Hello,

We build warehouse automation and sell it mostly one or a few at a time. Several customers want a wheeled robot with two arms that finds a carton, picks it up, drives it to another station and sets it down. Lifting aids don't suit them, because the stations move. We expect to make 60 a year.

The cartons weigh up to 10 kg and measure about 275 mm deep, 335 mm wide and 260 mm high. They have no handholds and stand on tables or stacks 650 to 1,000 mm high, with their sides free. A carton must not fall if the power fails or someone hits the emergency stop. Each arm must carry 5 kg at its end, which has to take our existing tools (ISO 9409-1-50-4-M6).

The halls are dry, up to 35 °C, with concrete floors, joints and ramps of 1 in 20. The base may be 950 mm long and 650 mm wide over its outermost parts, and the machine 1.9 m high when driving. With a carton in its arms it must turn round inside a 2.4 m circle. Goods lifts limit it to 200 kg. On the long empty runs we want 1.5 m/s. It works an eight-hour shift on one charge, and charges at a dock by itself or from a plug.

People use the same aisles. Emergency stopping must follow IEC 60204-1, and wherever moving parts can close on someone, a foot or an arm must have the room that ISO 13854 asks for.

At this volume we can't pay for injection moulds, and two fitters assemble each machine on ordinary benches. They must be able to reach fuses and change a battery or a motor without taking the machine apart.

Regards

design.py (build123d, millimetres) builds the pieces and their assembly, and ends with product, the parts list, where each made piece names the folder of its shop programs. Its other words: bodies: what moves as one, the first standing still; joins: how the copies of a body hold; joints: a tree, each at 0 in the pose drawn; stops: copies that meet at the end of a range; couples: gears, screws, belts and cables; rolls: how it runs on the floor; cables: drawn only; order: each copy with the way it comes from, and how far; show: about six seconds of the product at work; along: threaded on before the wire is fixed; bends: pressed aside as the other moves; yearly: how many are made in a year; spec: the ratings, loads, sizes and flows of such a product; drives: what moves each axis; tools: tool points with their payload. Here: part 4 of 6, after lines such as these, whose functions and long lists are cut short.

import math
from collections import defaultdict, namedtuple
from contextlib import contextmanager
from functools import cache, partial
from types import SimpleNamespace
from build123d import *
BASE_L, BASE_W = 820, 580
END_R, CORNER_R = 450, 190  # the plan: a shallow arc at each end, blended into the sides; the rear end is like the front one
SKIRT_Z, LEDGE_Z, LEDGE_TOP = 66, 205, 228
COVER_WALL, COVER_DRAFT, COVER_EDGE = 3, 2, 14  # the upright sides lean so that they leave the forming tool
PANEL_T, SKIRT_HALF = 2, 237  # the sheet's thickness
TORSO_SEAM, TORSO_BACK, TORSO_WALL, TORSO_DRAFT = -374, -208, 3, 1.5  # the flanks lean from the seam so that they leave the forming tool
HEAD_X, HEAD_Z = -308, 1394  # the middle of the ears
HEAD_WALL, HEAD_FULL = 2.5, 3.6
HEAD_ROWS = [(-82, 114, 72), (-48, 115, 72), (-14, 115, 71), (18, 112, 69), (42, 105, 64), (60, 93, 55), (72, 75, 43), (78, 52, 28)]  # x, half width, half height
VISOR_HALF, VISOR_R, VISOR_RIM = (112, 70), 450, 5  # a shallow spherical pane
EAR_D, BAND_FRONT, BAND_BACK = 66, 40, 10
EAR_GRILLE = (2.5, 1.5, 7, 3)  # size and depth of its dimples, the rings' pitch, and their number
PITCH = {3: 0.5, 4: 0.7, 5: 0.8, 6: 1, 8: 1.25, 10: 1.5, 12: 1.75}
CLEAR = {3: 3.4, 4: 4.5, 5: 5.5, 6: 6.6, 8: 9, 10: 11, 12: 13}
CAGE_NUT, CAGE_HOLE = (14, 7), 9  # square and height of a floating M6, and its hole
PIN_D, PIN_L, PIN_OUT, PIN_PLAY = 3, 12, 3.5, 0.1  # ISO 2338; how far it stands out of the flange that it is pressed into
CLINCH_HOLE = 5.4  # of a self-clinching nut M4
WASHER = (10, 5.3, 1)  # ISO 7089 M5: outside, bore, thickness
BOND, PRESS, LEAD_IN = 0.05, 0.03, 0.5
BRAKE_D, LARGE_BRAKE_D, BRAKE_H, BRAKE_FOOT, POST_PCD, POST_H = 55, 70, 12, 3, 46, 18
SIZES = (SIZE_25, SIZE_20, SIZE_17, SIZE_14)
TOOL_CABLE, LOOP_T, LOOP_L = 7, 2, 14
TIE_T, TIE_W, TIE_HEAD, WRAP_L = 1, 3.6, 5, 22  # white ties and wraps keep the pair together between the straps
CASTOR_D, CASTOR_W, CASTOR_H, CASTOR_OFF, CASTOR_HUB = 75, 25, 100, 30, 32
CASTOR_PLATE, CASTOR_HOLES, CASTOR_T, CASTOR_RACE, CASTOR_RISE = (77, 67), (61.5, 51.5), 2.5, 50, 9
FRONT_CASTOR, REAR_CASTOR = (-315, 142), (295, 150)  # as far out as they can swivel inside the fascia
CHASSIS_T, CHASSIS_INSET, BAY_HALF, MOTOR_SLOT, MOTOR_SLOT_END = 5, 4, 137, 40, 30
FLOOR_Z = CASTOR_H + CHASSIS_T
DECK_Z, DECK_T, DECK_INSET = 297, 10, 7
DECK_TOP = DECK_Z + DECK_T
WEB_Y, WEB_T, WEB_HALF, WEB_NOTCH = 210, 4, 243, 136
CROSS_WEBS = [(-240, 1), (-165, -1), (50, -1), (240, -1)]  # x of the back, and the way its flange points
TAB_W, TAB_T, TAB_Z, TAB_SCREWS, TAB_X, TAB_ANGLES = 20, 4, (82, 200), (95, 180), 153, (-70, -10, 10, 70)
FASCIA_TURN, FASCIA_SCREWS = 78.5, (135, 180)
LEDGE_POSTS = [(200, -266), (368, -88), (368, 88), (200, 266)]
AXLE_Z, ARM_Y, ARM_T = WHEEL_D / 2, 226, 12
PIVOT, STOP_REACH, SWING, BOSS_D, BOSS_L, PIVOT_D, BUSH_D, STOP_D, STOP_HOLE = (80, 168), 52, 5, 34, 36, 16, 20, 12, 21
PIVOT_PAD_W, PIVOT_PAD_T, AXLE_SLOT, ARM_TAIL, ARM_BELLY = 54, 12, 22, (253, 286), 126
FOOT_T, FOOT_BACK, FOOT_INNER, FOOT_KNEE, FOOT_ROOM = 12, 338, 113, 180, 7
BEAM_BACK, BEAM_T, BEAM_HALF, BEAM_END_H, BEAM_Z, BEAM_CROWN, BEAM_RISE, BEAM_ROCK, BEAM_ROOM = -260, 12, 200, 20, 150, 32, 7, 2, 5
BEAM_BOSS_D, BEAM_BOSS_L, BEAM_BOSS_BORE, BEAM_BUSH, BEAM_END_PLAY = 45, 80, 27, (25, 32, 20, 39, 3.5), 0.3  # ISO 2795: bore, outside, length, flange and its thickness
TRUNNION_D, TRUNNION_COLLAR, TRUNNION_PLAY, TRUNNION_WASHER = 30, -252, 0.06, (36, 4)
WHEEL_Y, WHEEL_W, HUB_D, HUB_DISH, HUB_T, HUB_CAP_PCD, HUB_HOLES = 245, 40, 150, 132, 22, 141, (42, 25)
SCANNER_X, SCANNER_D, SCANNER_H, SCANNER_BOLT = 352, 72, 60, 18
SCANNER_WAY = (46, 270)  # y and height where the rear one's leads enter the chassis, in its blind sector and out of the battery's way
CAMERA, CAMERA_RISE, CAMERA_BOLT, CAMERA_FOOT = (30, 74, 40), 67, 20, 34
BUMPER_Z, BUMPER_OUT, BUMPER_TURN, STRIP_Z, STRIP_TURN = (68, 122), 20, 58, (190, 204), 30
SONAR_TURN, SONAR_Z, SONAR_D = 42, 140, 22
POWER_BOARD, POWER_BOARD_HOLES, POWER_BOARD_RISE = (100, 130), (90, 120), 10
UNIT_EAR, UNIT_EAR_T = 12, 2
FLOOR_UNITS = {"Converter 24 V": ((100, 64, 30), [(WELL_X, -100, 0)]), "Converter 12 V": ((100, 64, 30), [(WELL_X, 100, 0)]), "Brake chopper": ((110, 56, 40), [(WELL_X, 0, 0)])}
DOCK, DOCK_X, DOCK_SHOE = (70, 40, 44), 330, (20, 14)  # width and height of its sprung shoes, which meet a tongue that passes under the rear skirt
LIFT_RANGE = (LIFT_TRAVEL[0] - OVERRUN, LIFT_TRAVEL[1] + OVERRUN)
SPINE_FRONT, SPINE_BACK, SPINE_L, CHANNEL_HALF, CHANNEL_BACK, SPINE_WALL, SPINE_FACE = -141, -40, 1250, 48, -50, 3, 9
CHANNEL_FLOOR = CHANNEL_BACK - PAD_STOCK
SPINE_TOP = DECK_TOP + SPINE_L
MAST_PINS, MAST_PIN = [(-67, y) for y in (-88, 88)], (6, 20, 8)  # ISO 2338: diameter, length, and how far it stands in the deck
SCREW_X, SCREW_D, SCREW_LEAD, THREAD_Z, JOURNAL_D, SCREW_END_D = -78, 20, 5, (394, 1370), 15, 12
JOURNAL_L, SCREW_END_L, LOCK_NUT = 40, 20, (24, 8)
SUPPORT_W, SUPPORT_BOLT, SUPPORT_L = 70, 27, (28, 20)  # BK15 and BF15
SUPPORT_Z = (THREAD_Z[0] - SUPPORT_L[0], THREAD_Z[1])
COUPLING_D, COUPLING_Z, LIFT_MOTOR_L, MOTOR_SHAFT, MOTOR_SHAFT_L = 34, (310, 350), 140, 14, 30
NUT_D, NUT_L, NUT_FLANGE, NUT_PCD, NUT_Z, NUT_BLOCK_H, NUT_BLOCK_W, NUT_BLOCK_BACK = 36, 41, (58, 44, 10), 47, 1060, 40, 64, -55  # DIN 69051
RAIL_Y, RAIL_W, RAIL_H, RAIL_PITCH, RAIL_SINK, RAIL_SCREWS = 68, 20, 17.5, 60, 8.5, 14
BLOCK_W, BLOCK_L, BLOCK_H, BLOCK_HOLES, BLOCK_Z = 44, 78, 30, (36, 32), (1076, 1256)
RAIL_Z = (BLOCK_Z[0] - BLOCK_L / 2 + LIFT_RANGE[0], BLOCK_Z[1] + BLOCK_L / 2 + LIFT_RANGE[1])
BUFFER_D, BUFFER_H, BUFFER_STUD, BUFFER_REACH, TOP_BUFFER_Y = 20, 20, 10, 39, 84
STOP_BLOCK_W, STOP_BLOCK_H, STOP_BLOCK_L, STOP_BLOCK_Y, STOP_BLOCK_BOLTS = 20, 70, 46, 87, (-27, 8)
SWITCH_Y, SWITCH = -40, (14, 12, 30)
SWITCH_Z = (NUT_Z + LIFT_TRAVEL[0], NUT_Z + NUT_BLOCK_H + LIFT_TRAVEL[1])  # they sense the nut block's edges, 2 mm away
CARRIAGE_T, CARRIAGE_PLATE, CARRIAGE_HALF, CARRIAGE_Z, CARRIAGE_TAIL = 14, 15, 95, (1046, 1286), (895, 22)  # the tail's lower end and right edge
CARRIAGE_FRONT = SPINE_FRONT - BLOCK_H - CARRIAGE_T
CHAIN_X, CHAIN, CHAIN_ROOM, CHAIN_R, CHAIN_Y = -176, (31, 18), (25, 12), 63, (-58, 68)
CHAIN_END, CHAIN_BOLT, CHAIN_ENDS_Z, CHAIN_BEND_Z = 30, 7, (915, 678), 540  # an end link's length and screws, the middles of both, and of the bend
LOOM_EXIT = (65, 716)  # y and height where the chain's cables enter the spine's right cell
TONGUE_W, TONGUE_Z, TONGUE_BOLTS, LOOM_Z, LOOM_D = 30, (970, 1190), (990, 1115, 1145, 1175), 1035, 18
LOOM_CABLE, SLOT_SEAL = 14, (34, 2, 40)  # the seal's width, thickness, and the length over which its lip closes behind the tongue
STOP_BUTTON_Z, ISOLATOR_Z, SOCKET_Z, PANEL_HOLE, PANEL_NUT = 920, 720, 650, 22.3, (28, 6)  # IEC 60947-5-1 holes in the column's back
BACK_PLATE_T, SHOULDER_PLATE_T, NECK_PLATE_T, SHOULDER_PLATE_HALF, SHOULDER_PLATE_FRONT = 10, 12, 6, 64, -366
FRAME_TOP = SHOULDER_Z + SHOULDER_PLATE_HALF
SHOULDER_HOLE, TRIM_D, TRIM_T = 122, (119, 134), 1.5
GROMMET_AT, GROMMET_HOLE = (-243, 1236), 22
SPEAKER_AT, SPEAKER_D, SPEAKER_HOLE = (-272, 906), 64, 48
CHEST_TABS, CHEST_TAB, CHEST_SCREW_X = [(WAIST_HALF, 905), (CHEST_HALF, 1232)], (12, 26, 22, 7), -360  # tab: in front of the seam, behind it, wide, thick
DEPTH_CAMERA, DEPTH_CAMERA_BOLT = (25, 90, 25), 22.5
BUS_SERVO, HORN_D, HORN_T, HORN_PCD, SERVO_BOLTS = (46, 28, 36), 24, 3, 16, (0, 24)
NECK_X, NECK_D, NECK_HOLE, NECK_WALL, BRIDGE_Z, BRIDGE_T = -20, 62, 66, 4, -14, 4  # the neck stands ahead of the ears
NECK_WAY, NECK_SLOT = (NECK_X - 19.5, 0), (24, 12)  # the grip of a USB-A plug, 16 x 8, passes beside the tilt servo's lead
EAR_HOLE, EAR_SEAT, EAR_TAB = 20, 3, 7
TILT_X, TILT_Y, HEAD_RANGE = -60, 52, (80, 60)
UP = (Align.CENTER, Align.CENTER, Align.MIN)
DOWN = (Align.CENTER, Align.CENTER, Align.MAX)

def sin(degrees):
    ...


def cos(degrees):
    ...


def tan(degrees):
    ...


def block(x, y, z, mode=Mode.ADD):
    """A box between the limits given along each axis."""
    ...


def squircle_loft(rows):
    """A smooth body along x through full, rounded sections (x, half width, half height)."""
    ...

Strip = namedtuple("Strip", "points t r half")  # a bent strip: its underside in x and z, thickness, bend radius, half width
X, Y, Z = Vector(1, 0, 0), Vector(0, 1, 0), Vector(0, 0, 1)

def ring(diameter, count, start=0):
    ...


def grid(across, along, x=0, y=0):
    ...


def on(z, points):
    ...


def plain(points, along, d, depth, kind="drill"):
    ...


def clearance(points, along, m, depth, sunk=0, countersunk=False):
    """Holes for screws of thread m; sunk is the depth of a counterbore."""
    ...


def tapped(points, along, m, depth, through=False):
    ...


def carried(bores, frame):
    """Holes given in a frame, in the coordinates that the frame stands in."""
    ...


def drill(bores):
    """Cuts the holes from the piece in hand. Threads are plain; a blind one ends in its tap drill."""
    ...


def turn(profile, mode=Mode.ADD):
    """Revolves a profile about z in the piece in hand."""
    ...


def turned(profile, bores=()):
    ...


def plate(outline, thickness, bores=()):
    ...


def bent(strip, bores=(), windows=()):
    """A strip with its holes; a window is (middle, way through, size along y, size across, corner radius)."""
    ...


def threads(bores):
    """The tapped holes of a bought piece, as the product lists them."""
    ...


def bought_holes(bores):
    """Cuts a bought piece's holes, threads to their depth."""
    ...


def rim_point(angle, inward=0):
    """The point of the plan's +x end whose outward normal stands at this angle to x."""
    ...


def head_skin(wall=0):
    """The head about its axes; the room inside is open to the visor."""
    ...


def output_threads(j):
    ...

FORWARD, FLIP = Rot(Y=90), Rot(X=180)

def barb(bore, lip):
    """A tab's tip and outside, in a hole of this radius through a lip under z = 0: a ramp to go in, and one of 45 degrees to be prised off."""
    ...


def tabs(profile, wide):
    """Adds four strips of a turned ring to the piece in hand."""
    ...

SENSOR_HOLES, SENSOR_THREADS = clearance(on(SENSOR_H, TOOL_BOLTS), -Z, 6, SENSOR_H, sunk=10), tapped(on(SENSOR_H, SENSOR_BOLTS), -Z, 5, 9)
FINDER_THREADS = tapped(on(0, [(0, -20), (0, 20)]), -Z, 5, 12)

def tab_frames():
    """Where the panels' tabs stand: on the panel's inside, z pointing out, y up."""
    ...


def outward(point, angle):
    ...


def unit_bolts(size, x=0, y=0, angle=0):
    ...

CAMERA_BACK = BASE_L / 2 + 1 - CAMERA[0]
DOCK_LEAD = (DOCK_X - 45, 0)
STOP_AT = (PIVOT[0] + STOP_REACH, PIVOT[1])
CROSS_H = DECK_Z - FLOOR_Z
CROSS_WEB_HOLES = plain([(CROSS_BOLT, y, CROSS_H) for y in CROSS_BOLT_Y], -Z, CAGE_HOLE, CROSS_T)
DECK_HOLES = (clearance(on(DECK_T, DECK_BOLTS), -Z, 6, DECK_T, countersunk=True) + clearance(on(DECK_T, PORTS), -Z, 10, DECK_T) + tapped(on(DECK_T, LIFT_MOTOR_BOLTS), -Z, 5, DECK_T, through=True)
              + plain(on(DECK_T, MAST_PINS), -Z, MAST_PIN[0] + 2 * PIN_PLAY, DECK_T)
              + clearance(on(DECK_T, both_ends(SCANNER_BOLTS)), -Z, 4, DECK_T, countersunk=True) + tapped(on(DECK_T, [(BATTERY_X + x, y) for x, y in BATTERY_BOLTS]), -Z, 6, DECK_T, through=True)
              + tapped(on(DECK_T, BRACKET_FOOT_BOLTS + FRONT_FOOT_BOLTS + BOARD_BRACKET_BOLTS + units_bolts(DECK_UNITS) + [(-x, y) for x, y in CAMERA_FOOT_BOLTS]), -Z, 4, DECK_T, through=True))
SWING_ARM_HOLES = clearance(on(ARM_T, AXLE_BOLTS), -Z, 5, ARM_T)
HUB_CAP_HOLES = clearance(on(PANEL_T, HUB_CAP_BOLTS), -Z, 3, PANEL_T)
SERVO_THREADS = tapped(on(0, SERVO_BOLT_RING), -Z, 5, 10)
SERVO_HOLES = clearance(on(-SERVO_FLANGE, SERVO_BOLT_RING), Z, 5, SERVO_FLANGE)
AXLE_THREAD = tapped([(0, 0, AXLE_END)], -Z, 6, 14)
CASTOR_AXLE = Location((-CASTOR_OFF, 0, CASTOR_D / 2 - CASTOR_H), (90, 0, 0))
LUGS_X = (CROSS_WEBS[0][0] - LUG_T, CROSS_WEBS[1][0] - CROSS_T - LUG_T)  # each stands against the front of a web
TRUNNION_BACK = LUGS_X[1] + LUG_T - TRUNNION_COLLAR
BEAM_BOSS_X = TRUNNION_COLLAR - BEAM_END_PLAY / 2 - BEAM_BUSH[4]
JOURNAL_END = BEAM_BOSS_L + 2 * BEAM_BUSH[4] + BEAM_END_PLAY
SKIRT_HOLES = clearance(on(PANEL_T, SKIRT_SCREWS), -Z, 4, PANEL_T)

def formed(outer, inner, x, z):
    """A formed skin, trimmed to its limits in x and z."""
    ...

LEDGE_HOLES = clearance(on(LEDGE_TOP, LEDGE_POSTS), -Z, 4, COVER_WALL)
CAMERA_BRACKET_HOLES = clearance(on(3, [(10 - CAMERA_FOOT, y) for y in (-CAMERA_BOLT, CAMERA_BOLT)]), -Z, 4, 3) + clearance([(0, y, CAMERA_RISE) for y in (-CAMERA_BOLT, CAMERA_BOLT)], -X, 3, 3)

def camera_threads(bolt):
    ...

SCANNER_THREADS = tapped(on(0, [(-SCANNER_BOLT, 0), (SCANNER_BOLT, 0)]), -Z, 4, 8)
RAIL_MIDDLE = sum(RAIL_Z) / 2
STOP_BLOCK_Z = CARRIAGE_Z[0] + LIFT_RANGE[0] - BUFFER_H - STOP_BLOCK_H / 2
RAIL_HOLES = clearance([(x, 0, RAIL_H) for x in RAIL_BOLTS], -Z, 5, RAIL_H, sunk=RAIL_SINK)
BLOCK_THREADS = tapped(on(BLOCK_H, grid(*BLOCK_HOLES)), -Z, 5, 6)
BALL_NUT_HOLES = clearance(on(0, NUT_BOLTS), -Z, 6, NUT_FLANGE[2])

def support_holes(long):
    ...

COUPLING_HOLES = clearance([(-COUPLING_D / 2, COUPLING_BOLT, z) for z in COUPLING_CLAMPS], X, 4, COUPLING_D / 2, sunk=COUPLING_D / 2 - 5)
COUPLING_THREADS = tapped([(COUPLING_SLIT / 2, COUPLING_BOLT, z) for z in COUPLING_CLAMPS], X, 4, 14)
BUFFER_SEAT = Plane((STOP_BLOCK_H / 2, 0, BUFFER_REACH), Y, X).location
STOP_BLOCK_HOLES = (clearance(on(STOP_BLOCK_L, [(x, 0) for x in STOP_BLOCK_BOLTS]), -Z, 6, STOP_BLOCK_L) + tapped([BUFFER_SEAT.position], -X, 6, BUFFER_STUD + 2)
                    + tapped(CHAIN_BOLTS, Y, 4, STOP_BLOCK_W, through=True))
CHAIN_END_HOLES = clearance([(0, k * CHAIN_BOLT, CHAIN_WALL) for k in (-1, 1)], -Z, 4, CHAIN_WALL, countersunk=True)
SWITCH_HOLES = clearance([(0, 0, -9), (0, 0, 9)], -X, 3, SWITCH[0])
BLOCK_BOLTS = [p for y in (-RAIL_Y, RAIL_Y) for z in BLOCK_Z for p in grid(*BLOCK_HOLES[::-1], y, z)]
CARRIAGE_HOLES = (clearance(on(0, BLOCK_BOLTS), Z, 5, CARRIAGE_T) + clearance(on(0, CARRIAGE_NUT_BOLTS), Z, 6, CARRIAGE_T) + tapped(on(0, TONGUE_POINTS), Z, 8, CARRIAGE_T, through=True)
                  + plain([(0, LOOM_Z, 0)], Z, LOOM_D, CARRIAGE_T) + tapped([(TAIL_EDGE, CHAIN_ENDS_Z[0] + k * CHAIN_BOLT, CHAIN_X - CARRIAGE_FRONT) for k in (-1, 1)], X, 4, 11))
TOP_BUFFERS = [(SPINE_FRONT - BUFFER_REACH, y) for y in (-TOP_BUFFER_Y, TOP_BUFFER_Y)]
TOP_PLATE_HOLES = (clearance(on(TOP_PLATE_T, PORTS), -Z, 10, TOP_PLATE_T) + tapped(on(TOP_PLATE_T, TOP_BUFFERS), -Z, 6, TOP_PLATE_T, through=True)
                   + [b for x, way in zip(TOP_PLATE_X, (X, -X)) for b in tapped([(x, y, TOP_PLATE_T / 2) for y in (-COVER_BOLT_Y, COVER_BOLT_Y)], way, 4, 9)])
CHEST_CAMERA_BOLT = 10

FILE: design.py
def make_chest_tab():
    """Bonded in the chest, it reaches into the back shell; z = 0 at their inside, at the seam."""
    front, back, wide, thick = CHEST_TAB
    with BuildPart() as tab:
        with BuildSketch(Plane.XZ):
            Polygon((-front, -thick), (back, -thick), (back, -back * tan(TORSO_DRAFT)), (0, 0), (-front, -front * tan(TORSO_DRAFT)), align=None)
        extrude(amount=wide / 2, both=True)
        reach = CHEST_SCREW_X - TORSO_SEAM - TORSO_WALL * sin(TORSO_DRAFT)
        drill(plain([(reach, 0, -reach * tan(TORSO_DRAFT) + 0.01)], (-sin(TORSO_DRAFT), 0, -cos(TORSO_DRAFT)), 2.3, thick + 1))
    return tab.part


def shoulder_trim_outline():
    with BuildSketch() as outline:
        Circle(TRIM_D[1] / 2)
        Circle(TRIM_D[0] / 2, mode=Mode.SUBTRACT)
    return outline.sketch


def make_shoulder_trim():
    return plate(shoulder_trim_outline(), TRIM_T)


def grommet(wall):
    r = GROMMET_HOLE / 2
    return turned([(r - 3, -wall - 2), (r + 0.8, -wall - 2, 0.7), (r + 0.8, -wall), (r, -wall), (r, 0), (r + 2, 0), (r + 2, 2, 1), (r - 3, 2)])


def make_grommet():
    return grommet(TORSO_WALL)


def make_chassis_grommet():
    return grommet(CHASSIS_T)


def make_speaker():
    """With its grille; z = 0 on the shell."""
    with BuildPart() as speaker:
        turn([(0, -20), (12, -20), (12, -12), (SPEAKER_HOLE / 2 - 1, -5), (SPEAKER_HOLE / 2 - 1, 0), (SPEAKER_HOLE / 2 + 3, 0), (SPEAKER_D / 2, 0.6), (SPEAKER_D / 2, 1.6, 0.6), (0, 1.6)])
        with Locations(*on(1.6, [p for k in (1, 2, 3) for p in ring(17 * k, 6 * k)])):
            Cylinder(1, 1.6, mode=Mode.SUBTRACT)
    return speaker.part


# ================================================================ head, about the middle of its ears
HORN_BOLTS = ring(HORN_PCD, 4, 45)
HORN_THREADS = tapped(on(HORN_T, HORN_BOLTS), -Z, 3, 6)
BUS_SERVO_THREADS = tapped(on(-BUS_SERVO[2], [(x, 0) for x in SERVO_BOLTS]), Z, 3, 7) + tapped([(x, -BUS_SERVO[1] / 2, -BUS_SERVO[2] / 2) for x in SERVO_BOLTS], Y, 3, 7)
PAN_Z = FRAME_TOP + NECK_PLATE_T + BUS_SERVO[2]
NECK_FOOT = PAN_Z + HORN_T - HEAD_Z
TILT_AT = Plane((TILT_X, TILT_Y, 0), X, -Y).location
TILT_SERVO_BOLTS = [(TILT_X + x, TILT_Y + BUS_SERVO[2] / 2) for x in SERVO_BOLTS]
EAR_Y, EAR_SCREW = 112, (0, 17)
NECK_HOLES = clearance(on(NECK_FOOT + NECK_WALL, [(NECK_X + x, y) for x, y in HORN_BOLTS]), -Z, 3, NECK_WALL)
BRIDGE_HOLES = clearance(on(BRIDGE_Z - BRIDGE_T, TILT_SERVO_BOLTS), Z, 3, BRIDGE_T)
EAR_SEAT_HOLES = [b for side in (-1, 1) for b in clearance([(EAR_SCREW[0], side * (EAR_Y - 2), EAR_SCREW[1])], -side * Y, 3, 4)]


def make_bus_servo():
    """z = 0 under the horn."""
    long, wide, high = BUS_SERVO
    with BuildPart() as servo:
        block((-wide / 2, long - wide / 2), (-wide / 2, wide / 2), (-high, 0))
        chamfer(servo.edges().filter_by(Axis.Z), 2)
        turn([(0, -12.1), (HORN_D / 2 + 0.1, -12.1), (HORN_D / 2 + 0.1, -9), (HORN_D / 2 - 0.9, -9), (HORN_D / 2 - 0.9, 0), (0, 0)], Mode.SUBTRACT)
        bought_holes(BUS_SERVO_THREADS)
    return servo.part


def make_servo_horn():
    with BuildPart() as horn:
        turn([(0, -12), (HORN_D / 2, -12), (HORN_D / 2, -9.1), (HORN_D / 2 - 1, -9.1), (HORN_D / 2 - 1, 0.3), (HORN_D / 2, 0.3), (HORN_D / 2, HORN_T), (0, HORN_T)])
        bought_holes(HORN_THREADS)
    return horn.part


@cache
def head_wall():
    with BuildPart() as wall:
        add(head_skin())
        add(head_skin(HEAD_WALL), mode=Mode.SUBTRACT)
    return wall.part


def band_prism(mode):
    """The dark band from the side: wide at the visor, round the ear, narrow behind it."""
    with BuildSketch(Plane.XZ) as band:
        Circle(EAR_D / 2 + 3)
        Rectangle(100, BAND_FRONT, align=(Align.MAX, Align.CENTER))
        Rectangle(100, BAND_BACK, align=(Align.MIN, Align.CENTER))
    extrude(band.sketch, amount=150, both=True, mode=mode)


def make_head_frame():
    """The band, a bridge across it, and the neck."""
    under = BRIDGE_Z - BRIDGE_T
    with BuildPart() as frame:
        add(head_skin())
        band_prism(Mode.INTERSECT)
        with BuildPart(mode=Mode.SUBTRACT):
            add(head_skin(HEAD_WALL))
            block((-33, 28), (-150, 150), (under, BRIDGE_Z), Mode.SUBTRACT)
            block((TILT_X - 10, 0), (TILT_Y + 4, 150), (under, BRIDGE_Z), Mode.SUBTRACT)
            for side in (-1, 1):  # thick seats for the ears
                with Locations(Plane((0, side * (EAR_Y - 5), 0), X, side * Y)):
                    Cylinder(EAR_D / 2 + 1.5, 20, align=UP, mode=Mode.SUBTRACT)
        with Locations((NECK_X, 0, NECK_FOOT)):
            Cylinder(NECK_D / 2, under - NECK_FOOT, align=UP)
        with Locations((NECK_X, 0, NECK_FOOT + NECK_WALL)):
            Cylinder(NECK_D / 2 - NECK_WALL, -NECK_FOOT - NECK_WALL, align=UP, mode=Mode.SUBTRACT)
        for side in (-1, 1):
            drill(plain([(0, side * (EAR_Y + 10), 0)], -side * Y, EAR_D, 12) + plain([(0, side * (EAR_Y - 2), 0)], -side * Y, EAR_HOLE, EAR_SEAT + 1))
        with BuildSketch(Plane.XY.offset(NECK_FOOT)):
            with Locations(NECK_WAY):
                SlotOverall(*NECK_SLOT, rotation=90)
        extrude(amount=NECK_WALL, mode=Mode.SUBTRACT)
        drill(NECK_HOLES + BRIDGE_HOLES + EAR_SEAT_HOLES)
    return frame.part


def make_head_crown():
    with BuildPart() as crown:
        add(head_wall())
        band_prism(Mode.SUBTRACT)
        split(bisect_by=Plane.XY, keep=Keep.TOP)
        for side in (-1, 1):  # lugs that reach down behind the ears
            with BuildPart():
                block((-7, 7), (side * (EAR_Y - 13), side * (EAR_Y - 5)), (EAR_SCREW[1] - 6, 80))
                add(head_skin(HEAD_WALL / 2), mode=Mode.INTERSECT)
            drill(plain([(EAR_SCREW[0], side * (EAR_Y - 5), EAR_SCREW[1])], -side * Y, 2.3, 8))
    return crown.part


def make_head_chin():
    with BuildPart() as chin:
        add(head_wall())
        band_prism(Mode.SUBTRACT)
        split(bisect_by=Plane.XY, keep=Keep.BOTTOM)
        with Locations((NECK_X, 0, 0)):
            Cylinder(NECK_D / 2 + 0.3, 100, align=DOWN, mode=Mode.SUBTRACT)
        drill(plain(on(BRIDGE_Z, TILT_SERVO_BOLTS), -Z, 7, 100))  # for the key to the tilt servo's screws
    return chin.part


def make_ear():
    """A dimpled disc with a raised ring; it snaps on over the crown's screw."""
    r, hole, (dimple, deep, pitch, rings) = EAR_D / 2 - 0.2, EAR_HOLE / 2, EAR_GRILLE
    with BuildPart() as ear:
        turn([(0, 3), (r - 6, 3), (r - 6, 0), (r, 0), (r, 6.5, 1), (r - 4, 6.5, 0.6), (r - 4, 5), (r - 6, 5), (r - 6, 6), (0, 6)])
        tabs([(hole - 1.6, 3.5), *barb(hole, EAR_SEAT), (hole - 0.1, 3.5)], EAR_TAB)
        with BuildSketch(Plane.XY.offset(6)):
            for k in range(rings + 1):
                with PolarLocations(k * pitch, max(1, 6 * k)):
                    Circle(dimple / 2)
        extrude(amount=-deep, mode=Mode.SUBTRACT)
    return ear.part


def visor_skin(wall=0):
    """A shallow dome on a rim that lies on the head's front edge."""
    front, (half, high) = HEAD_ROWS[0][0], VISOR_HALF
    with BuildPart() as body:
        add(squircle_loft([(front + 10, half + 1.5 - wall, high + 1.5 - wall), (front - 40, half - 1 - wall, high - 1 - wall)]))
        with Locations((front - VISOR_RIM + math.sqrt(VISOR_R ** 2 - half ** 2 - (high / 2) ** 2), 0, 0)):
            Sphere(VISOR_R - wall, mode=Mode.INTERSECT)
        fillet(body.faces().filter_by(GeomType.SPHERE).edges(), HEAD_WALL + 1 - wall)
    return body.part


def make_visor_window():
    with BuildPart() as visor:
        formed(visor_skin(), visor_skin(HEAD_WALL), (-BASE_L, HEAD_ROWS[0][0] - 2 * BOND), (-BASE_L, BASE_L))
    return visor.part


TILT_BRACKET = Strip([(-16, 0), (14, 0), (14, 84)], 2, 2, 12)  # on the horn, and behind the camera
CAMERA_MIDDLE = TILT_Y - HORN_T
TILT_BRACKET_HOLES = clearance(on(2, HORN_BOLTS[1:3]), -Z, 3, 2) + clearance([(14, 0, CAMERA_MIDDLE + 4 + k * DEPTH_CAMERA_BOLT) for k in (-1, 1)], -X, 3, 2)


def make_tilt_bracket():
    return bent(TILT_BRACKET, TILT_BRACKET_HOLES)


# ================================================================ list of pieces
PIECES = {}
WHITE, BLACK, GREY, SILVER = "#f2f2f0 paint", "#18181a paint", "#3a3b3e paint", "aluminium"
WHITE_PLASTIC, BLACK_PLASTIC, DARK = "#f2f2f0 plastic", "#18181a plastic", "#26272a anodised"
BAR, SHEET, STEEL, CASTING = "aluminium 6061-T6", "aluminium 5052-H32", "mild steel S235", "aluminium A356"


def made(material, finish, *names):
    for name in names:
        PIECES[name] = {"folder": name.lower().replace(" ", "_"), "material": material, "finish": finish}


def bought(name, sold_as, material=None, finish=None, grams=None, **more):
    facts = {"bought": sold_as, "material": material, "finish": finish, "grams": grams, **more}
    PIECES[name] = {key: value for key, value in facts.items() if value}


def thread(male, d, start, end, pitch=None):
    return {"male": male, "d": d, "pitch": pitch or PITCH[d], "from": [0, 0, start], "to": [0, 0, end]}


made(CASTING, WHITE, "Shoulder", "Upper arm", "Elbow", "Forearm", "Wrist")
made("PA12", WHITE, "Large joint cap", "Middle joint cap", "Small joint cap", "Head crown", "Head chin")
made("PA12", BLACK, "Column cap", "Head frame")
made("PA12", GREY, "Ear")
made("PA12", "white plastic", "Chest tab")
made(BAR, SILVER, "Tool flange", "Deck", "Wheel hub", "Nut block", "Carriage", "Top plate", "Back plate", "Shoulder plate", "Neck plate", "Stop block", "Bearing shield 70", "Bearing shield 50")
made(BAR, DARK, "Paddle adapter", "Paddle frame", "Tongue")
made(BAR, "#85868a anodised", "Paddle hook")
made("aluminium 6063-T6", DARK, "Spine")
made(SHEET, GREY, "Left paddle", "Right paddle", "Fascia", "Hub cap")
made(SHEET, WHITE, "Side skirt", "Left column side", "Right column side")
made(SHEET, BLACK, "Column front", "Column back")
made(SHEET, SILVER, "Cover bracket", "Camera bracket", "Front foot", "Computer tray", "Chest bracket", "Tilt bracket")
made(STEEL, BLACK, "Chassis plate", "Side web", "Pivot pad", "Cross web", "End web", "Panel tab", "Swing arm", "Castor foot", "Pivot boss", "Trunnion lug", "Axle beam", "Beam foot", "Beam boss", "Board bracket")
made("structural steel S355", BLACK, "Trunnion")
made("ABS", WHITE_PLASTIC, "Ledge", "Deck cover", "Back shell", "Chest shell")
made("ABS V0", WHITE_PLASTIC, "Hump")
made("ABS", BLACK_PLASTIC, "Shoulder trim")
made("PC", "#101114 plastic", "Chest window", "Visor window")  # smoked, clear to infrared
made("rubber", "black rubber", "Friction pad")
made("acetal (POM)", BLACK_PLASTIC, "Paddle lip")
made("foam", "black rubber", "Vent filter")
made("FR4", "green plastic", "Joint board", "Power board")

for j in SIZES:
    made(BAR, SILVER, f"Motor cup {j.size}", f"Output disc {j.size}", f"Cable tube {j.size}", *[f"Neck flange {j.size}"] * bool(j.neck))
    made("alloy steel 42CrMo4", "steel", f"Rotor shaft {j.size}")
    reducer = f"strain wave reducer, hollow simple unit {j.size}, {j.ratio} to 1, {j.rating[0]} N m, with crossed roller bearing"
    motor = f"frameless torque motor {j.motor} x {j.stack}, bore {j.rotor_bore}, {j.torque} N m, 48 V, with thermistor"
    bought(f"Flexspline ring {j.size}", reducer, "alloy steel 42CrMo4", "steel", j.grams[0])
    bought(f"Circular spline {j.size}", reducer, "alloy steel 42CrMo4", "steel", j.grams[1], threads=threads(output_threads(j)))
    bought(f"Wave generator {j.size}", reducer, "alloy steel 42CrMo4", "steel", j.grams[2])
    bought(f"Stator {j.size}", motor, "electrical steel M270-35A", "steel", j.grams[3])
    bought(f"Windings {j.size}", motor, "copper", "copper", j.grams[4])
    bought(f"Rotor {j.size}", motor, "mild steel S235", "blackened steel", j.grams[5])
for name, number in (("Front bearing", 6805), ("Rear bearing", 6804)):
    bought(f"{name} inner ring", f"BEARING {number}")
    bought(f"{name} outer ring", f"BEARING {number}")
for half, grams in (("inner", 0.6), ("outer", 1)):
    bought(f"Tube bearing {half} ring", "ball bearing 6700-2RS, 10 x 15 x 4", "bearing steel 100Cr6", "steel", grams)
for name, sold_as, grams in (("Brake", f"{BRAKE_D} x {BRAKE_H}, 24 V 6 W, 0.9 N m", 120), ("Large brake", f"{LARGE_BRAKE_D} x {BRAKE_H}, 24 V 10 W, 1.8 N m", 220)):
    bought(name, f"spring-applied holding brake {sold_as}", STEEL, "zinc steel", grams)
    bought(f"{name} disc", f"spring-applied holding brake {sold_as}", STEEL, "blackened steel", 15)
bought("Motor encoder ring", "magnetic encoder ring 33 x 18 x 3, absolute, for bonding, bore H7", STEEL, "blackened steel", 11)
bought("Output encoder ring", "magnetic encoder ring 22 x 10 x 3 with hub, absolute, for bonding, bore H7", STEEL, "blackened steel", 6)
bought("Joint dowel", f"ISO2338 {PIN_D}x{PIN_L}")
bought("Mast dowel", f"ISO2338 {MAST_PIN[0]}x{MAST_PIN[1]}")
bought("Encoder reader", "dual magnetic encoder read head, 19 bit, SPI, 3.3 V", "PBT-GF30", "black plastic", 2)
bought("Gap pad", "thermal gap pad 10 thick, 6 W/mK, die-cut, adhesive on one side", "silicone", "#8d8f94 rubber", 7)
bought("Tube seal", "shaft seal 12 x 26 x 4, NBR", "rubber NBR", "black rubber", 3)
for name, size in (("Shoulder strap", 17), ("Arm strap", 36), ("Wrist strap", 30)):
    bought(name, f"hook-and-loop cable strap, {size} wide", "fabric", "black fabric", 8)
bought("Cable loop", f"hook-and-loop cable loop, {LOOP_L} wide", "fabric", "black fabric", 1)
bought("Cable tie", f"cable tie {TIE_W} wide, cut short", "PA6", WHITE_PLASTIC, 0.3)
bought("Cable wrap", f"cloth tape {WRAP_L} wide, wound round the cables", "fabric", "white fabric", 0.5)
bought("Force sensor", "six-axis force and torque sensor 72 x 18, 300 N, 24 V, RS485", BAR, SILVER, 190, threads=threads(SENSOR_THREADS))
bought("Carton finder", "laser distance sensor 24 V 1 W, RS485", BAR, DARK, 60, threads=threads(FINDER_THREADS))
bought("Carton", "corrugated carton", "card", "#8b6d45 paint", 350, prop=True)

GEAR_MOTOR = "servo gear motor 60 mm, 48 V 200 W, planetary gearbox 15 to 1, 9 N m and 200 rpm at its axle, with encoder and brake"
LIFT_MOTOR = "servo motor 60 mm, 48 V 400 W, 1.27 N m, multi-turn absolute encoder, brake 1.5 N m"
CASTOR, RAIL, BALL_SCREW = "low swivel castor 75 mm, polyurethane tread, 75 kg, four-hole plate", "profile rail and carriage 20", f"ball screw {SCREW_D} x {SCREW_LEAD} with flanged nut, ends machined"
BUS_SERVO_NAME = "bus servo 12 V, 2 N m, 4 N m at stall, metal gears, absolute encoder"
bought("Wheel gear motor", GEAR_MOTOR, BAR, BLACK, 2300, threads=threads(SERVO_THREADS))
bought("Wheel axle", GEAR_MOTOR, "steel C45", "steel", 150, threads=threads(AXLE_THREAD))
bought("Tyre", "press-on tyre 180 x 38 for a 150 rim, polyurethane", "TPU", "#2a2a2c rubber", 370)
bought("Axle washer", "shaft end washer 6.6 x 25 x 3", STEEL, "zinc steel", 11)
bought("Pivot bush", "flanged bush 16 x 20 x 14, sintered bronze", "phosphor bronze", "bronze", 17)
bought("Pivot screw, thread lock", "shoulder screw ISO 7379 16 x 40, M12", "alloy steel 42CrMo4", "blackened steel", 115, threads=[thread(True, 12, 0, -18)])
bought("Stop screw, thread lock", "shoulder screw ISO 7379 12 x 30, M10", "alloy steel 42CrMo4", "blackened steel", 52, threads=[thread(True, 10, 0, -16)])
bought("Beam bush", "flanged sintered bush {} x {} x {}, flange {} x {}".format(*BEAM_BUSH), "sintered bronze", "bronze", 50)
bought("Trunnion washer", f"shaft end washer {CLEAR[8]} x {TRUNNION_WASHER[0]} x {TRUNNION_WASHER[1]}", STEEL, "zinc steel", 30)
bought("Cage nut M6", "floating weld cage nut M6, 1.2 of float each way, unplated", STEEL, BLACK, 6, threads=[thread(False, 6, CAGE_NUT[1], 0)])
bought("Clinch nut", "CLINCH M4")
bought("Lock nut M5", "ISO7040 M5")
bought("Washer M5", "ISO7089 M5")
for name, material, finish, grams in (("Castor plate", STEEL, "zinc steel", 153), ("Castor fork", STEEL, "zinc steel", 194), ("Castor wheel", "TPU", "#2a2a2c rubber", 87)):
    bought(name, CASTOR, material, finish, grams)
bought("Bumper", "safety edge 54 x 20, EPDM, 2 channels, cut to length", "rubber EPDM", "black rubber", 450)
bought("Light strip", "LED strip in a diffuser, blue, 24 V 3 W", "silicone", "#a9bcff plastic", 10)
bought("Sonar", "ultrasonic sensor M22, 24 V, switching output", "PBT-GF30", "black plastic", 25, threads=[thread(True, 22, -0.5, -20, 1.5)])
bought("Panel nut", "panel nut M22 x 1.5", "PA6-GF30", "black plastic", 3, threads=[thread(False, 22, 0, 6, 1.5)])
bought("Base camera", "time-of-flight depth camera, 4 W, power over Ethernet", BAR, "#101114 paint", 150, threads=threads(camera_threads(CAMERA_BOLT)))
bought("Chest camera", "stereo depth camera 90 x 25 x 25, USB 5 V 2 W", BAR, "#101114 paint", 75, threads=threads(camera_threads(CHEST_CAMERA_BOLT)))
bought("Head camera", "stereo depth camera 90 x 25 x 25, USB 5 V 2 W, wide mount", BAR, "#101114 paint", 75, threads=threads(camera_threads(DEPTH_CAMERA_BOLT)))
bought("Top camera", "dome camera, all-round view, USB 5 V 1 W", "PC", "#101114 plastic", 45, threads=[thread(True, 22, -0.5, -12, 1.5)])
bought("Lidar scanner", "safety laser scanner, 270 degrees, 3 m protective field, switched field sets, 2 OSSD, 24 V 6 W, Ethernet", "PC", "#101114 plastic", 400, threads=threads(SCANNER_THREADS))
bought("Battery", "lithium iron phosphate battery 51.2 V 50 Ah, 100 A, with protection circuit, thermistors and charge gauge, CAN", STEEL, GREY, 22000)
for name, sold_as, grams in (("Servo drive", "two-axis servo drive 48 V, 2 x 15 A, 30 A peak, CAN, safe torque off, brake outputs", 450), ("Converter 24 V", "DC converter 48 to 24 V 10 A", 320), ("Converter 12 V", "DC converter 48 to 12 V 15 A", 320),
                             ("Safety controller", "safety controller 24 V, 12 two-channel inputs, 8 outputs, safe speed monitor, Ethernet to CAN", 300), ("Inertial unit", "inertial measurement unit, 1 W, power over Ethernet", 40),
                             ("Ethernet switch", "Ethernet switch, 10 ports with power over Ethernet, 12 V 4 W", 220), ("Precharge relay", "DC relay 80 V 2 A, coil 24 V, with force-guided feedback contact", 45),
                             ("Contactor", "DC contactor 100 A, coil 24 V, with feedback contact", 350), ("Main fuse", "fuse 60 A 80 V in its holder", 90), ("Dock contact", "charging contact block, 2 sprung shoes with 12 of travel, 40 A", 200),
                             ("Charge diode", "ideal diode module 100 V 40 A, 2 milliohms, with fuse 25 A", 90), ("Brake chopper", "brake chopper with its resistor, on at 60 V, 100 W, 1.2 kW peak", 380),
                             ("Computer", "robot computer 275 TOPS, 12 V 60 W, with fan and WLAN", 1500), ("Arm controller", "arm controller, logic 24 V, switched output 48 V 15 A, 30 A peak, with soft start; Ethernet, CAN, RS485, USB, audio, output of 24 V", 330),
                             ("Head converter", "DC converter 36 to 72 V in, 12 V 8 A out, with input fuse", 110), ("Precharge fuse", "fuse 1 A 80 V, slow, in its holder", 25)):
    bought(name, sold_as, BAR, GREY, grams)
bought("Emergency stop button", "emergency stop button 22 mm, 40 mm head, twist release, 2 NC", "PA6", "#c0281e plastic", 60, threads=[thread(True, 22, -0.5, -13, 1.5)])
bought("Isolator switch", "battery isolator switch 22 mm, 100 A 60 V", "PA6", "black plastic", 90, threads=[thread(True, 22, -0.5, -13, 1.5)])
bought("Brake release", "selector switch 22 mm, 3 positions, spring return to the middle, 24 V 6 A", "PA6", "black plastic", 45, threads=[thread(True, 22, -0.5, -13, 1.5)])
bought("Charging socket", "panel socket 22 mm, 2 poles, 20 A 60 V, with cap", "PA6", "black plastic", 40, threads=[thread(True, 22, -0.5, -13, 1.5)])
bought("Aerial", "WLAN aerial 40 x 12, self-adhesive, with its lead", "FR4", "black plastic", 2)
bought("Slot seal", "slit lip strip 34 x 2, EPDM, self-adhesive, cut to length", "rubber EPDM", "black rubber", 75)
bought("Loom bush", f"rubber bush for an {LOOM_D} hole, bore {LOOM_CABLE}", "rubber EPDM", "black rubber", 3)
bought("Chain end", f"energy chain {CHAIN_ROOM[0]} x {CHAIN_ROOM[1]}, R{CHAIN_R}, 690 long, with end links and strain relief: one end link", "PA6-GF30", "black plastic", 10)
for name, wall in (("Grommet", TORSO_WALL), ("Chassis grommet", CHASSIS_T)):
    bought(name, f"rubber grommet for a {GROMMET_HOLE} hole in a {wall} mm wall, bore 16", "rubber EPDM", "black rubber", 3)
bought("Speaker", "loudspeaker 64 with grille, 4 ohm 3 W", "ABS", "#d8d8d6 plastic", 50)
for name, m, high, stud, grams in (("Joint standoff", 3, POST_H, 8, 4), ("Board standoff", 3, POWER_BOARD_RISE, 6, 2), ("Ledge standoff", 4, LEDGE_TOP - COVER_WALL - FLOOR_Z, 6, 38)):
    bought(name, f"hexagon standoff M{m} x {high}, male and female", "steel C45", "zinc steel", grams, threads=[thread(True, m, 0, -stud), thread(False, m, high, high - 2 * m - 1)])
bought("Lift motor", LIFT_MOTOR, BAR, BLACK, 1600)
bought("Lift motor shaft", LIFT_MOTOR, "steel C45", "steel", 110)
bought("Coupling", "bellows coupling 34 x 40, bores 14 and 12, clamping hubs, 5 N m", BAR, SILVER, 70, threads=threads(COUPLING_THREADS))
bought("Ball screw", BALL_SCREW, "bearing steel 100Cr6", "steel", 2400, threads=[thread(True, JOURNAL_D, SUPPORT_Z[0] + 2, THREAD_Z[0] - JOURNAL_L, 1)])
bought("Lock nut", "bearing lock nut M15 x 1, self-locking", "steel C45", "blackened steel", 15, threads=[thread(False, JOURNAL_D, 0, -LOCK_NUT[1], 1)])
bought("Ball nut", BALL_SCREW, "bearing steel 100Cr6", "steel", 350)
for name, sold_as, grams in (("Fixed support", "ball screw support BK15, paired angular contact bearings", 450), ("Floating support", "ball screw support BF15, ball bearing", 330)):
    bought(name, sold_as, STEEL, "blackened steel", grams)
    bought(f"{name} race", sold_as, "bearing steel 100Cr6", "steel", 50)
bought("Rail", RAIL, "bearing steel 100Cr6", "steel", 1830)
bought("Rail block", RAIL, "bearing steel 100Cr6", "steel", 300, threads=threads(BLOCK_THREADS))
bought("Buffer", "rubber buffer 20 x 20, stud M6 x 10", "rubber NR", "black rubber", 16, threads=[thread(True, 6, 0, -BUFFER_STUD)])
bought("Limit switch", "inductive limit switch 24 V, NC, senses all metals at 4 mm", "PBT-GF30", "#d8a01c plastic", 15)
bought("Bus servo", BUS_SERVO_NAME, "PA6-GF30", "black plastic", 72, threads=threads(BUS_SERVO_THREADS))
bought("Servo horn", BUS_SERVO_NAME, BAR, SILVER, 10, threads=threads(HORN_THREADS))
bought("Tapping screw", "TAPPING 2.9x9.5")

# ================================================================ assembly: each copy gets its place, its body, its join and its step
PLACES, BODIES = defaultdict(list), defaultdict(list, base=[])
CARTRIDGES = {}
JOINS, JOINTS, COUPLES, DRIVES, STOPS, BENDS, WHEELS, TOOLS, ORDER = ([] for _ in range(9))
BENCHES = [ORDER]
HERE = Location()
SCREW_STANDARDS = {"Cap": "ISO4762", "Button": "ISO7380", "Countersunk": "ISO10642"}
SCREW_LOCKS = {"Cap": "thread lock", "Button": "locking patch", "Countersunk": "locking patch"}  # a nylon patch where liquid lock could reach plastic


def xyz(point):
    return [round(c, 4) for c in Vector(point)]


def spot(frame, x=0, y=0, z=0):
    return (frame * Pos(x, y, z)).position


def way_of(frame, way=Z):
    return spot(frame, *way) - frame.position


def put(name, at, body):
    PLACES[name].append(at)
    BODIES[body].append(f"{name}-{len(PLACES[name])}")
    return BODIES[body][-1]


def step(batch, way=None, travel=0):
    """way: where it comes from, or a list of straight moves from its place outward."""
    coming = {"path": [xyz(move) for move in way]} if isinstance(way, list) else {"from": xyz(way), "travel": round(travel, 1)} if way else {}
    BENCHES[-1].append({"put": batch, **coming})


def fit(name, at, body, way=None, travel=0, **joins):
    """One copy in a step of its own; joins such as glue=other."""
    copy = put(name, at, body)
    step([copy], way, travel)
    JOINS.extend([copy, other, how] for how, others in joins.items() for other in ([others] if isinstance(others, str) else others))
    return copy


def fit_all(name, places, body, way, travel, **joins):
    batch = [put(name, at, body) for at in places]
    step(batch, way, travel)
    JOINS.extend([copy, other, how] for copy in batch for how, other in joins.items())
    return batch


def fit_unit(parts, way=None, travel=0):
    """The parts (name, place, body) of one bought unit."""
    batch = [put(*part) for part in parts]
    step(batch, way, travel)
    return batch


@contextmanager
def group(name, way, travel):
    """What is built aside, and then comes in as one."""
    BENCHES.append([])
    yield
    ORDER.append({"group": name, "steps": BENCHES.pop()})
    step([f"@{name}"], way, travel)


def from_behind(bores):
    return [b._replace(at=b.at + b.along * b.depth, along=-b.along) for b in bores]


def screws(kind, long, bores, frame, body, reach=1):
    """A screw in each clearance hole; those that come the same way share a step."""
    batches = defaultdict(list)
    for b in carried([b for b in bores if b.kind == "drill" and b.d in CLEAR.values()], frame):
        m = next(m for m, d in CLEAR.items() if d == b.d)
        name = "Tapping screw" if kind == "Tapping" else f"{kind} screw M{m}x{long}, {SCREW_LOCKS[kind]}"
        if name not in PIECES:
            bought(name, f"{SCREW_STANDARDS[kind]} M{m}x{long}")
        sunk = b.head[1] if b.head else 0
        batches[(*xyz(-b.along), sunk)].append(put(name, Plane(b.at + b.along * sunk, z_dir=-b.along).location, body))
    for (*way, sunk), batch in batches.items():
        step(batch, Vector(way), long + sunk + reach)
    return [copy for batch in batches.values() for copy in batch]


def nuts(name, bores, frame, **joins):
    """A nut at the far end of each hole, fast to the sheet."""
    batches = defaultdict(list)
    for b in carried(from_behind(bores), frame):
        batches[tuple(xyz(-b.along))].append(Plane(b.at, z_dir=-b.along).location)
    for way, places in batches.items():
        fit_all(name, places, "base", way, 5, **joins)


def fit_clinched(name, at, bores, way, travel):
    """A bent sheet with its clinch nuts pressed in."""
    with group(f"{name.lower()} {len(PLACES[name]) + 1}", way, travel):
        sheet = fit(name, at, "base")
        nuts("Clinch nut", [b for b in bores if b.d == CLINCH_HOLE], at, press=sheet)
    return sheet


def sized(bores, m):
    return [b for b in bores if b.d == CLEAR[m]]


def hinge(name, carrier, body, at, axis, limits=None, **more):
    JOINTS.append({"name": name, "type": "hinge", "on": carrier, "moves": body, "at": xyz(at), "axis": xyz(axis), **({"range": list(limits)} if limits else {}), **more})


def drive(joint, by, rated, peak, speed, brake=True):
    DRIVES.append({"joint": joint, "by": list(by), "rated": rated, "peak": peak, "speed": speed, "brake": brake})


def upright(side, inner, thick):
    """A plate along the robot, drawn in x and height, with its inner face at this distance from the middle."""
    return Plane.XZ.offset(inner if side < 0 else -inner - thick).location


def outer_face(bores, side):
    """The holes of such a plate, entered from the robot's outside."""
    return bores if side < 0 else from_behind(bores)


def sideways(side, x, y, z):
    return Plane((x, side * y, z), X, side * Y).location


def across(x):
    return Plane.YZ.offset(x).location


def forward_at(x):
    """On the front axle's pivot; z points forward."""
    return Plane((x, 0, BEAM_Z), Z, -X).location


def fit_boxed(name, size, at, body, long=8):
    fit(name, at, body, way_of(at), 20)
    screws("Cap", long, clearance(on(UNIT_EAR_T, unit_bolts(size)), -Z, 4, UNIT_EAR_T), at, body)


def fit_in_panel(name, at, panel, body="base"):
    """A unit with a 22 mm thread, and its nut behind a panel of this thickness."""
    fit(name, at, body, way_of(at), 50)
    fit("Panel nut", at * Pos(0, 0, -panel) * FLIP, body, -way_of(at), 50)


def fit_camera_on_bracket(name, at):
    with group(name, Z, 20):
        fit("Camera bracket", at, "base")
        fit("Base camera", at * Pos(0, 0, CAMERA_RISE), "base", way_of(at, X), 10)
        screws("Cap", 8, from_behind(sized(CAMERA_BRACKET_HOLES, 3)), at, "base")
    screws("Cap", 8, sized(CAMERA_BRACKET_HOLES, 4), at, "base")


SIDES, ENDS = {"left": -1, "right": 1}, {"rear": HERE, "front": Rot(Z=180)}


def fit_castor(name, x, y, carrier):
    at, fork, wheel = Pos(x, y, CASTOR_H) * Rot(Z=180), f"{name} castor fork", f"{name} castor wheel"
    *_, tyre = fit_unit([("Castor plate", at, carrier), ("Castor fork", at, fork), ("Castor wheel", at, wheel)], -Z, 20)
    screws("Cap", 16, clearance(on(-CASTOR_T, grid(*CASTOR_HOLES)), Z, 8, CASTOR_T), at, carrier, CASTOR_H)
    hinge(fork, carrier, fork, at.position, Z)
    hinge(wheel, fork, wheel, (at * CASTOR_AXLE).position, -Y)
    WHEELS.append([wheel, tyre])

def build_chassis():
    floor = fit("Chassis plate", Pos(0, 0, CASTOR_H), "base")
    webs = []
    for hand, side in SIDES.items():
        with group(f"{hand} side web", Z, 20):
            webs.append(fit("Side web", upright(side, WEB_Y, WEB_T), "base", weld=floor))
            fit("Pivot pad", upright(side, WEB_Y - PIVOT_PAD_T, PIVOT_PAD_T), "base", -side * Y, 10, weld=webs[-1])
    crossing = []
    for k, (x, way) in enumerate(CROSS_WEBS, 1):
        at = Pos(x, 0, FLOOR_Z) * Rot(Z=90 - 90 * way)
        with group(f"cross web {k}", Z, CROSS_H + 10):
            crossing.append(fit("End web" if abs(x) > WEB_Y else "Cross web", at, "base", weld=[floor, *webs]))
            nuts("Cage nut M6", CROSS_WEB_HOLES, at, weld=crossing[-1])
    lugs = [fit("Trunnion lug", across(x), "base", [-30 * X, DECK_Z * Z], weld=[floor, web]) for x, web in zip(LUGS_X, crossing)]
    fit("Trunnion", forward_at(TRUNNION_COLLAR), "base", -X, TRUNNION_BACK + 5, weld=lugs)
    for at in tab_frames():
        fit("Panel tab", at * Pos(0, 0, -TAB_T), "base", way_of(at), 10, weld=floor)
    return floor


def build_front_axle(floor):
    axle, boss_at, end_at = "front axle", forward_at(BEAM_BOSS_X), forward_at(TRUNNION_COLLAR - JOURNAL_END)
    with group(axle, [-(JOURNAL_END + 5) * X, CROSS_H * Z], 0):
        beam = fit("Axle beam", across(BEAM_BACK - BEAM_T), axle)
        fit_all("Beam foot", [Pos(FRONT_CASTOR[0], side * FRONT_CASTOR[1], CASTOR_H) for side in SIDES.values()], axle, -X, 10, weld=beam)
        boss = fit("Beam boss", boss_at, axle, -X, BEAM_BOSS_L, weld=beam)
        fit("Beam bush", boss_at * FLIP, axle, X, BEAM_BUSH[2], press=boss)
        fit("Beam bush", boss_at * Pos(0, 0, BEAM_BOSS_L), axle, -X, BEAM_BUSH[2], press=boss)
    fit("Trunnion washer", end_at, "base", -X, 10)
    screws("Cap", 16, clearance([(0, 0, TRUNNION_WASHER[1])], -Z, 8, TRUNNION_WASHER[1]), end_at, "base")
    for hand, side in SIDES.items():
        fit_castor(f"front {hand}", FRONT_CASTOR[0], side * FRONT_CASTOR[1], axle)
    hinge(axle, "base", axle, boss_at.position, X, (-BEAM_ROCK, BEAM_ROCK), holds_by="load")  # the floor sets it
    STOPS.extend({"joint": axle, "at": at, "between": [beam, floor]} for at in (-BEAM_ROCK, BEAM_ROCK))


def build_wheel_unit(hand, side):
    arm, wheel, out = f"{hand} swing arm", f"{hand} wheel", side * Y
    pivot, plate_at, axle_at, hub_at = partial(sideways, side, PIVOT[0], z=PIVOT[1]), upright(side, ARM_Y, ARM_T), sideways(side, 0, ARM_Y, AXLE_Z), sideways(side, 0, WHEEL_Y, AXLE_Z)
    with group(arm, Z, DECK_Z):
        lever = fit("Swing arm", plate_at, arm)
        fit("Castor foot", Pos(0, 0, CASTOR_H) if side > 0 else Pos(0, 0, CASTOR_H + FOOT_T) * FLIP, arm, -out, 10, weld=lever)
        boss = fit("Pivot boss", pivot(WEB_Y + WEB_T + 2), arm, out, BOSS_L, weld=lever)
        fit("Pivot bush", pivot(WEB_Y + WEB_T + 2), arm, -out, 16, press=boss)
        fit("Pivot bush", pivot(WEB_Y + WEB_T + 2 + BOSS_L) * FLIP, arm, out, 16, press=boss)
    stop_at = partial(sideways, side, STOP_AT[0], z=STOP_AT[1])
    fit("Pivot screw, thread lock", pivot(WEB_Y + WEB_T), "base", out, 60)
    stop = fit("Stop screw, thread lock", stop_at(WEB_Y + WEB_T), "base", out, 50)
    motor, axle = fit_unit([("Wheel gear motor", axle_at * Rot(Z=90 + 90 * side), arm), ("Wheel axle", axle_at, wheel)], [-4 * out, -AXLE_Z * Z])
    screws("Cap", 20, outer_face(SWING_ARM_HOLES, side), plate_at, arm)
    fit_castor(f"rear {hand}", REAR_CASTOR[0], side * REAR_CASTOR[1], arm)
    with group(wheel, out, 45):
        hub = fit("Wheel hub", hub_at, wheel)
        tyre = fit("Tyre", hub_at, wheel, out, WHEEL_W + 2, press=hub)
    fit("Axle washer", hub_at * Pos(0, 0, HUB_T), wheel, out, 20)
    screws("Cap", 16, clearance([(0, 0, HUB_T + 3)], -Z, 6, 3), hub_at, wheel)
    fit("Hub cap", hub_at * Pos(0, 0, WHEEL_W), wheel, out, 10)
    screws("Button", 8, HUB_CAP_HOLES, hub_at * Pos(0, 0, WHEEL_W), wheel)
    hinge(arm, "base", arm, pivot(ARM_Y).position, Y, (-SWING, SWING), holds_by="load")  # the floor sets it
    hinge(wheel, arm, wheel, hub_at.position, -Y)
    STOPS.extend({"joint": arm, "at": at, "between": [lever, stop]} for at in (-SWING, SWING))
    WHEELS.append([wheel, tyre])
    drive(wheel, (motor, axle), 9, 26, 960)  # 1.5 m/s


def fit_units(units, z, long):
    for name, (size, places) in units.items():
        for x, y, angle in places:
            fit_boxed(name, size, Pos(x, y, z) * Rot(Z=angle), "base", long)


def build_lower_base():
    fit_units(FLOOR_UNITS, FLOOR_Z, 8)
    fit("Chassis grommet", Pos(*DOCK_LEAD, FLOOR_Z), "base", Z, 10)
    fit_boxed("Dock contact", DOCK, Pos(DOCK_X, 0, CASTOR_H) * Rot(Z=90) * FLIP, "base")
    fit("Grommet", Plane((CROSS_WEBS[-1][0], *SCANNER_WAY), Y, X).location, "base", X, 10)
    for side in SIDES.values():
        at = upright(side, BASE_W / 2 - PANEL_T, PANEL_T)
        fit("Side skirt", at, "base", side * Y, 10)
        screws("Button", 8, outer_face(SKIRT_HOLES, side), at, "base")
    for name, end in ENDS.items():
        out = way_of(end, X)
        fit_camera_on_bracket(f"{name} camera", end * Pos(CAMERA_BACK, 0, FLOOR_Z))
        with group(f"{name} fascia", out, 200):
            fascia = fit("Fascia", end, "base")
            fit("Bumper", end, "base", out, 30, glue=fascia)
            fit_all("Light strip", [end, end * Pos(0, 0, sum(STRIP_Z)) * FLIP], "base", out, 30, glue=fascia)
            for angle in (-SONAR_TURN, SONAR_TURN):
                fit_in_panel("Sonar", end * outward(rim_point(angle), angle) * Pos(0, SONAR_Z, 0), PANEL_T + PANEL_NUT[0] ** 2 / 8 / (CORNER_R - PANEL_T))
        screws("Button", 8, [b for a in TAB_ANGLES for z in FASCIA_SCREWS for b in clearance([(*rim_point(a), z)], (-cos(a), -sin(a), 0), 4, PANEL_T)], end, "base")
        fit_all("Ledge standoff", [end * Pos(x, y, FLOOR_Z) for x, y in LEDGE_POSTS], "base", Z, 10)
        fit("Ledge", end, "base", Z, 100)
        screws("Button", 8, LEDGE_HOLES, end, "base")


def on_spine(y, z, x=SPINE_FRONT):
    """On the spine's front: z points forward and x up."""
    return Plane((x, y, z), Z, -X).location


def fit_chain_end(leg, body):
    """Both ends are screwed on by their right side: the moving one to the carriage's tail, the fixed one to a stop block."""
    at = Plane((CHAIN_X, CHAIN_Y[leg] + CHAIN[1] / 2, CHAIN_ENDS_Z[leg]), X, -Y).location
    fit("Chain end", at, body, -Y, 10)
    screws("Countersunk", 12, CHAIN_END_HOLES, at, body)


def build_mast():
    """The deck with the lift on it."""
    deck_at, screw_at = Pos(0, 0, DECK_Z), Pos(SCREW_X, 0, 0)
    coupling_at = screw_at * Rot(Z=180)  # its lower screw faces the hole in the spine's back
    with group("mast", Z, 200):
        fit("Deck", deck_at, "base")
        fit_all("Lidar scanner", [end * Pos(SCANNER_X, 0, DECK_Z) for end in ENDS.values()], "base", -Z, 10)
        screws("Countersunk", 16, sized(DECK_HOLES, 4), deck_at, "base")
        with group("lift", Z, 40):
            spine = fit("Spine", HERE, "base")
            fit_all("Mast dowel", [Pos(x, y, DECK_TOP - MAST_PIN[2]) for x, y in MAST_PINS], "base", -Z, MAST_PIN[1], press=spine)
            fit("Loom bush", on_spine(*LOOM_EXIT), "base", -X, 15, press=spine)
            for y in (-RAIL_Y, RAIL_Y):
                fit("Rail", on_spine(y, RAIL_MIDDLE), "base", -X, 10)
                screws("Cap", 16, RAIL_HOLES, on_spine(y, RAIL_MIDDLE), "base")
            for z in BLOCK_Z:
                fit_all("Rail block", [on_spine(y, z) for y in (-RAIL_Y, RAIL_Y)], "torso", Z, RAIL_Z[1] + BLOCK_L - z)
            buffers = []
            for y in (-STOP_BLOCK_Y, STOP_BLOCK_Y):
                at = on_spine(y, STOP_BLOCK_Z)
                fit("Stop block", at, "base", -X, 10)
                screws("Cap", 55, STOP_BLOCK_HOLES, at, "base")
                buffers.append(fit("Buffer", at * BUFFER_SEAT, "base", Z, BUFFER_STUD + 2))
            fit_chain_end(1, "base")
            for z in SWITCH_Z:
                fit("Limit switch", Pos(CHANNEL_FLOOR, SWITCH_Y, z), "base", -X, 100)
                screws("Cap", 20, from_behind(SWITCH_HOLES), Pos(CHANNEL_FLOOR, SWITCH_Y, z), "base")
            with group("ball screw", -X, 100):
                nut_at = screw_at * Pos(0, 0, NUT_Z)
                screw, nut = fit_unit([("Ball screw", screw_at, "lift screw"), ("Ball nut", nut_at, "torso")])
                fit("Nut block", nut_at, "torso", Z, THREAD_Z[1] + 30 - NUT_Z)
                screws("Cap", 20, from_behind(BALL_NUT_HOLES), nut_at, "torso")
                for name, z, way in zip(("Fixed support", "Floating support"), SUPPORT_Z, (-Z, Z)):
                    _, race = fit_unit([(name, screw_at * Pos(0, 0, z), "base"), (f"{name} race", screw_at * Pos(0, 0, z), "lift screw")], way, 70)
                JOINS.append([race, screw, "press"])  # the floating race is a push fit behind the unit's circlip
                fit("Lock nut", screw_at * Pos(0, 0, SUPPORT_Z[0]), "lift screw", -Z, 40)
                coupling = fit("Coupling", coupling_at, "lift screw", -Z, 25, clamp=screw)
                screws("Cap", 12, COUPLING_HOLES[1:], coupling_at, "lift screw")
            for z, long in zip(SUPPORT_Z, SUPPORT_L):
                screws("Cap", 40, support_holes(long), screw_at * Pos(0, 0, z), "base")
            with group("carriage", -X, 10):
                carriage = fit("Carriage", across(CARRIAGE_FRONT), "torso")
                fit("Loom bush", across(CARRIAGE_FRONT + CARRIAGE_T) * Pos(0, LOOM_Z, 0), "torso", X, 12, press=carriage)
                fit_chain_end(0, "torso")
            washers_at = across(CARRIAGE_FRONT - WASHER[2])  # with them the screws go 5 into the blocks' threads, which are 6 deep
            fit_all("Washer M5", [washers_at * Pos(*p) for p in BLOCK_BOLTS], "torso", -X, 5)
            screws("Cap", 20, sized(CARRIAGE_HOLES, 5), washers_at, "torso")
            screws("Cap", 25, sized(CARRIAGE_HOLES, 6), across(CARRIAGE_FRONT), "torso")
            with group("top plate", Z, 30):
                fit("Top plate", Pos(0, 0, SPINE_TOP), "base")
                buffers += fit_all("Buffer", [Pos(x, y, SPINE_TOP) * FLIP for x, y in TOP_BUFFERS], "base", -Z, BUFFER_STUD + 2)
            screws("Cap", 25, TOP_PLATE_HOLES, Pos(0, 0, SPINE_TOP), "base")
        screws("Cap", 30, from_behind(sized(DECK_HOLES, 10)), deck_at, "base")
    screws("Countersunk", 20, sized(DECK_HOLES, 6), deck_at, "base")
    motor, shaft = fit_unit([("Lift motor", screw_at * deck_at, "base"), ("Lift motor shaft", screw_at * deck_at, "lift screw")], -Z, DECK_Z)  # through the chassis plate, with the mast standing
    JOINS.append([coupling, shaft, "clamp"])
    screws("Cap", 16, SERVO_HOLES, screw_at * deck_at, "base", LIFT_MOTOR_L)
    screws("Cap", 12, COUPLING_HOLES[:1], coupling_at, "lift screw", 40)
    JOINTS.append({"name": "lift", "type": "slide", "on": "base", "moves": "torso", "at": [CARRIAGE_FRONT, 0, NUT_Z], "axis": [0, 0, 1], "range": list(LIFT_RANGE)})
    hinge("lift screw", "base", "lift screw", (SCREW_X, 0, NUT_Z), -Z)
    COUPLES.append({"follows": "lift screw", "drive": "lift", "ratio": 360 / SCREW_LEAD, "between": [screw, nut], "unit": True})
    STOPS.extend({"joint": "lift", "at": at, "between": [carriage, buffer]} for at, buffer in zip(LIFT_RANGE, buffers[::2]))
    drive("lift", (motor, shaft), 1430, 4300, 150)  # 1.27 and 3.8 N m on a lead of 5, at 90%; the brake holds four times the load
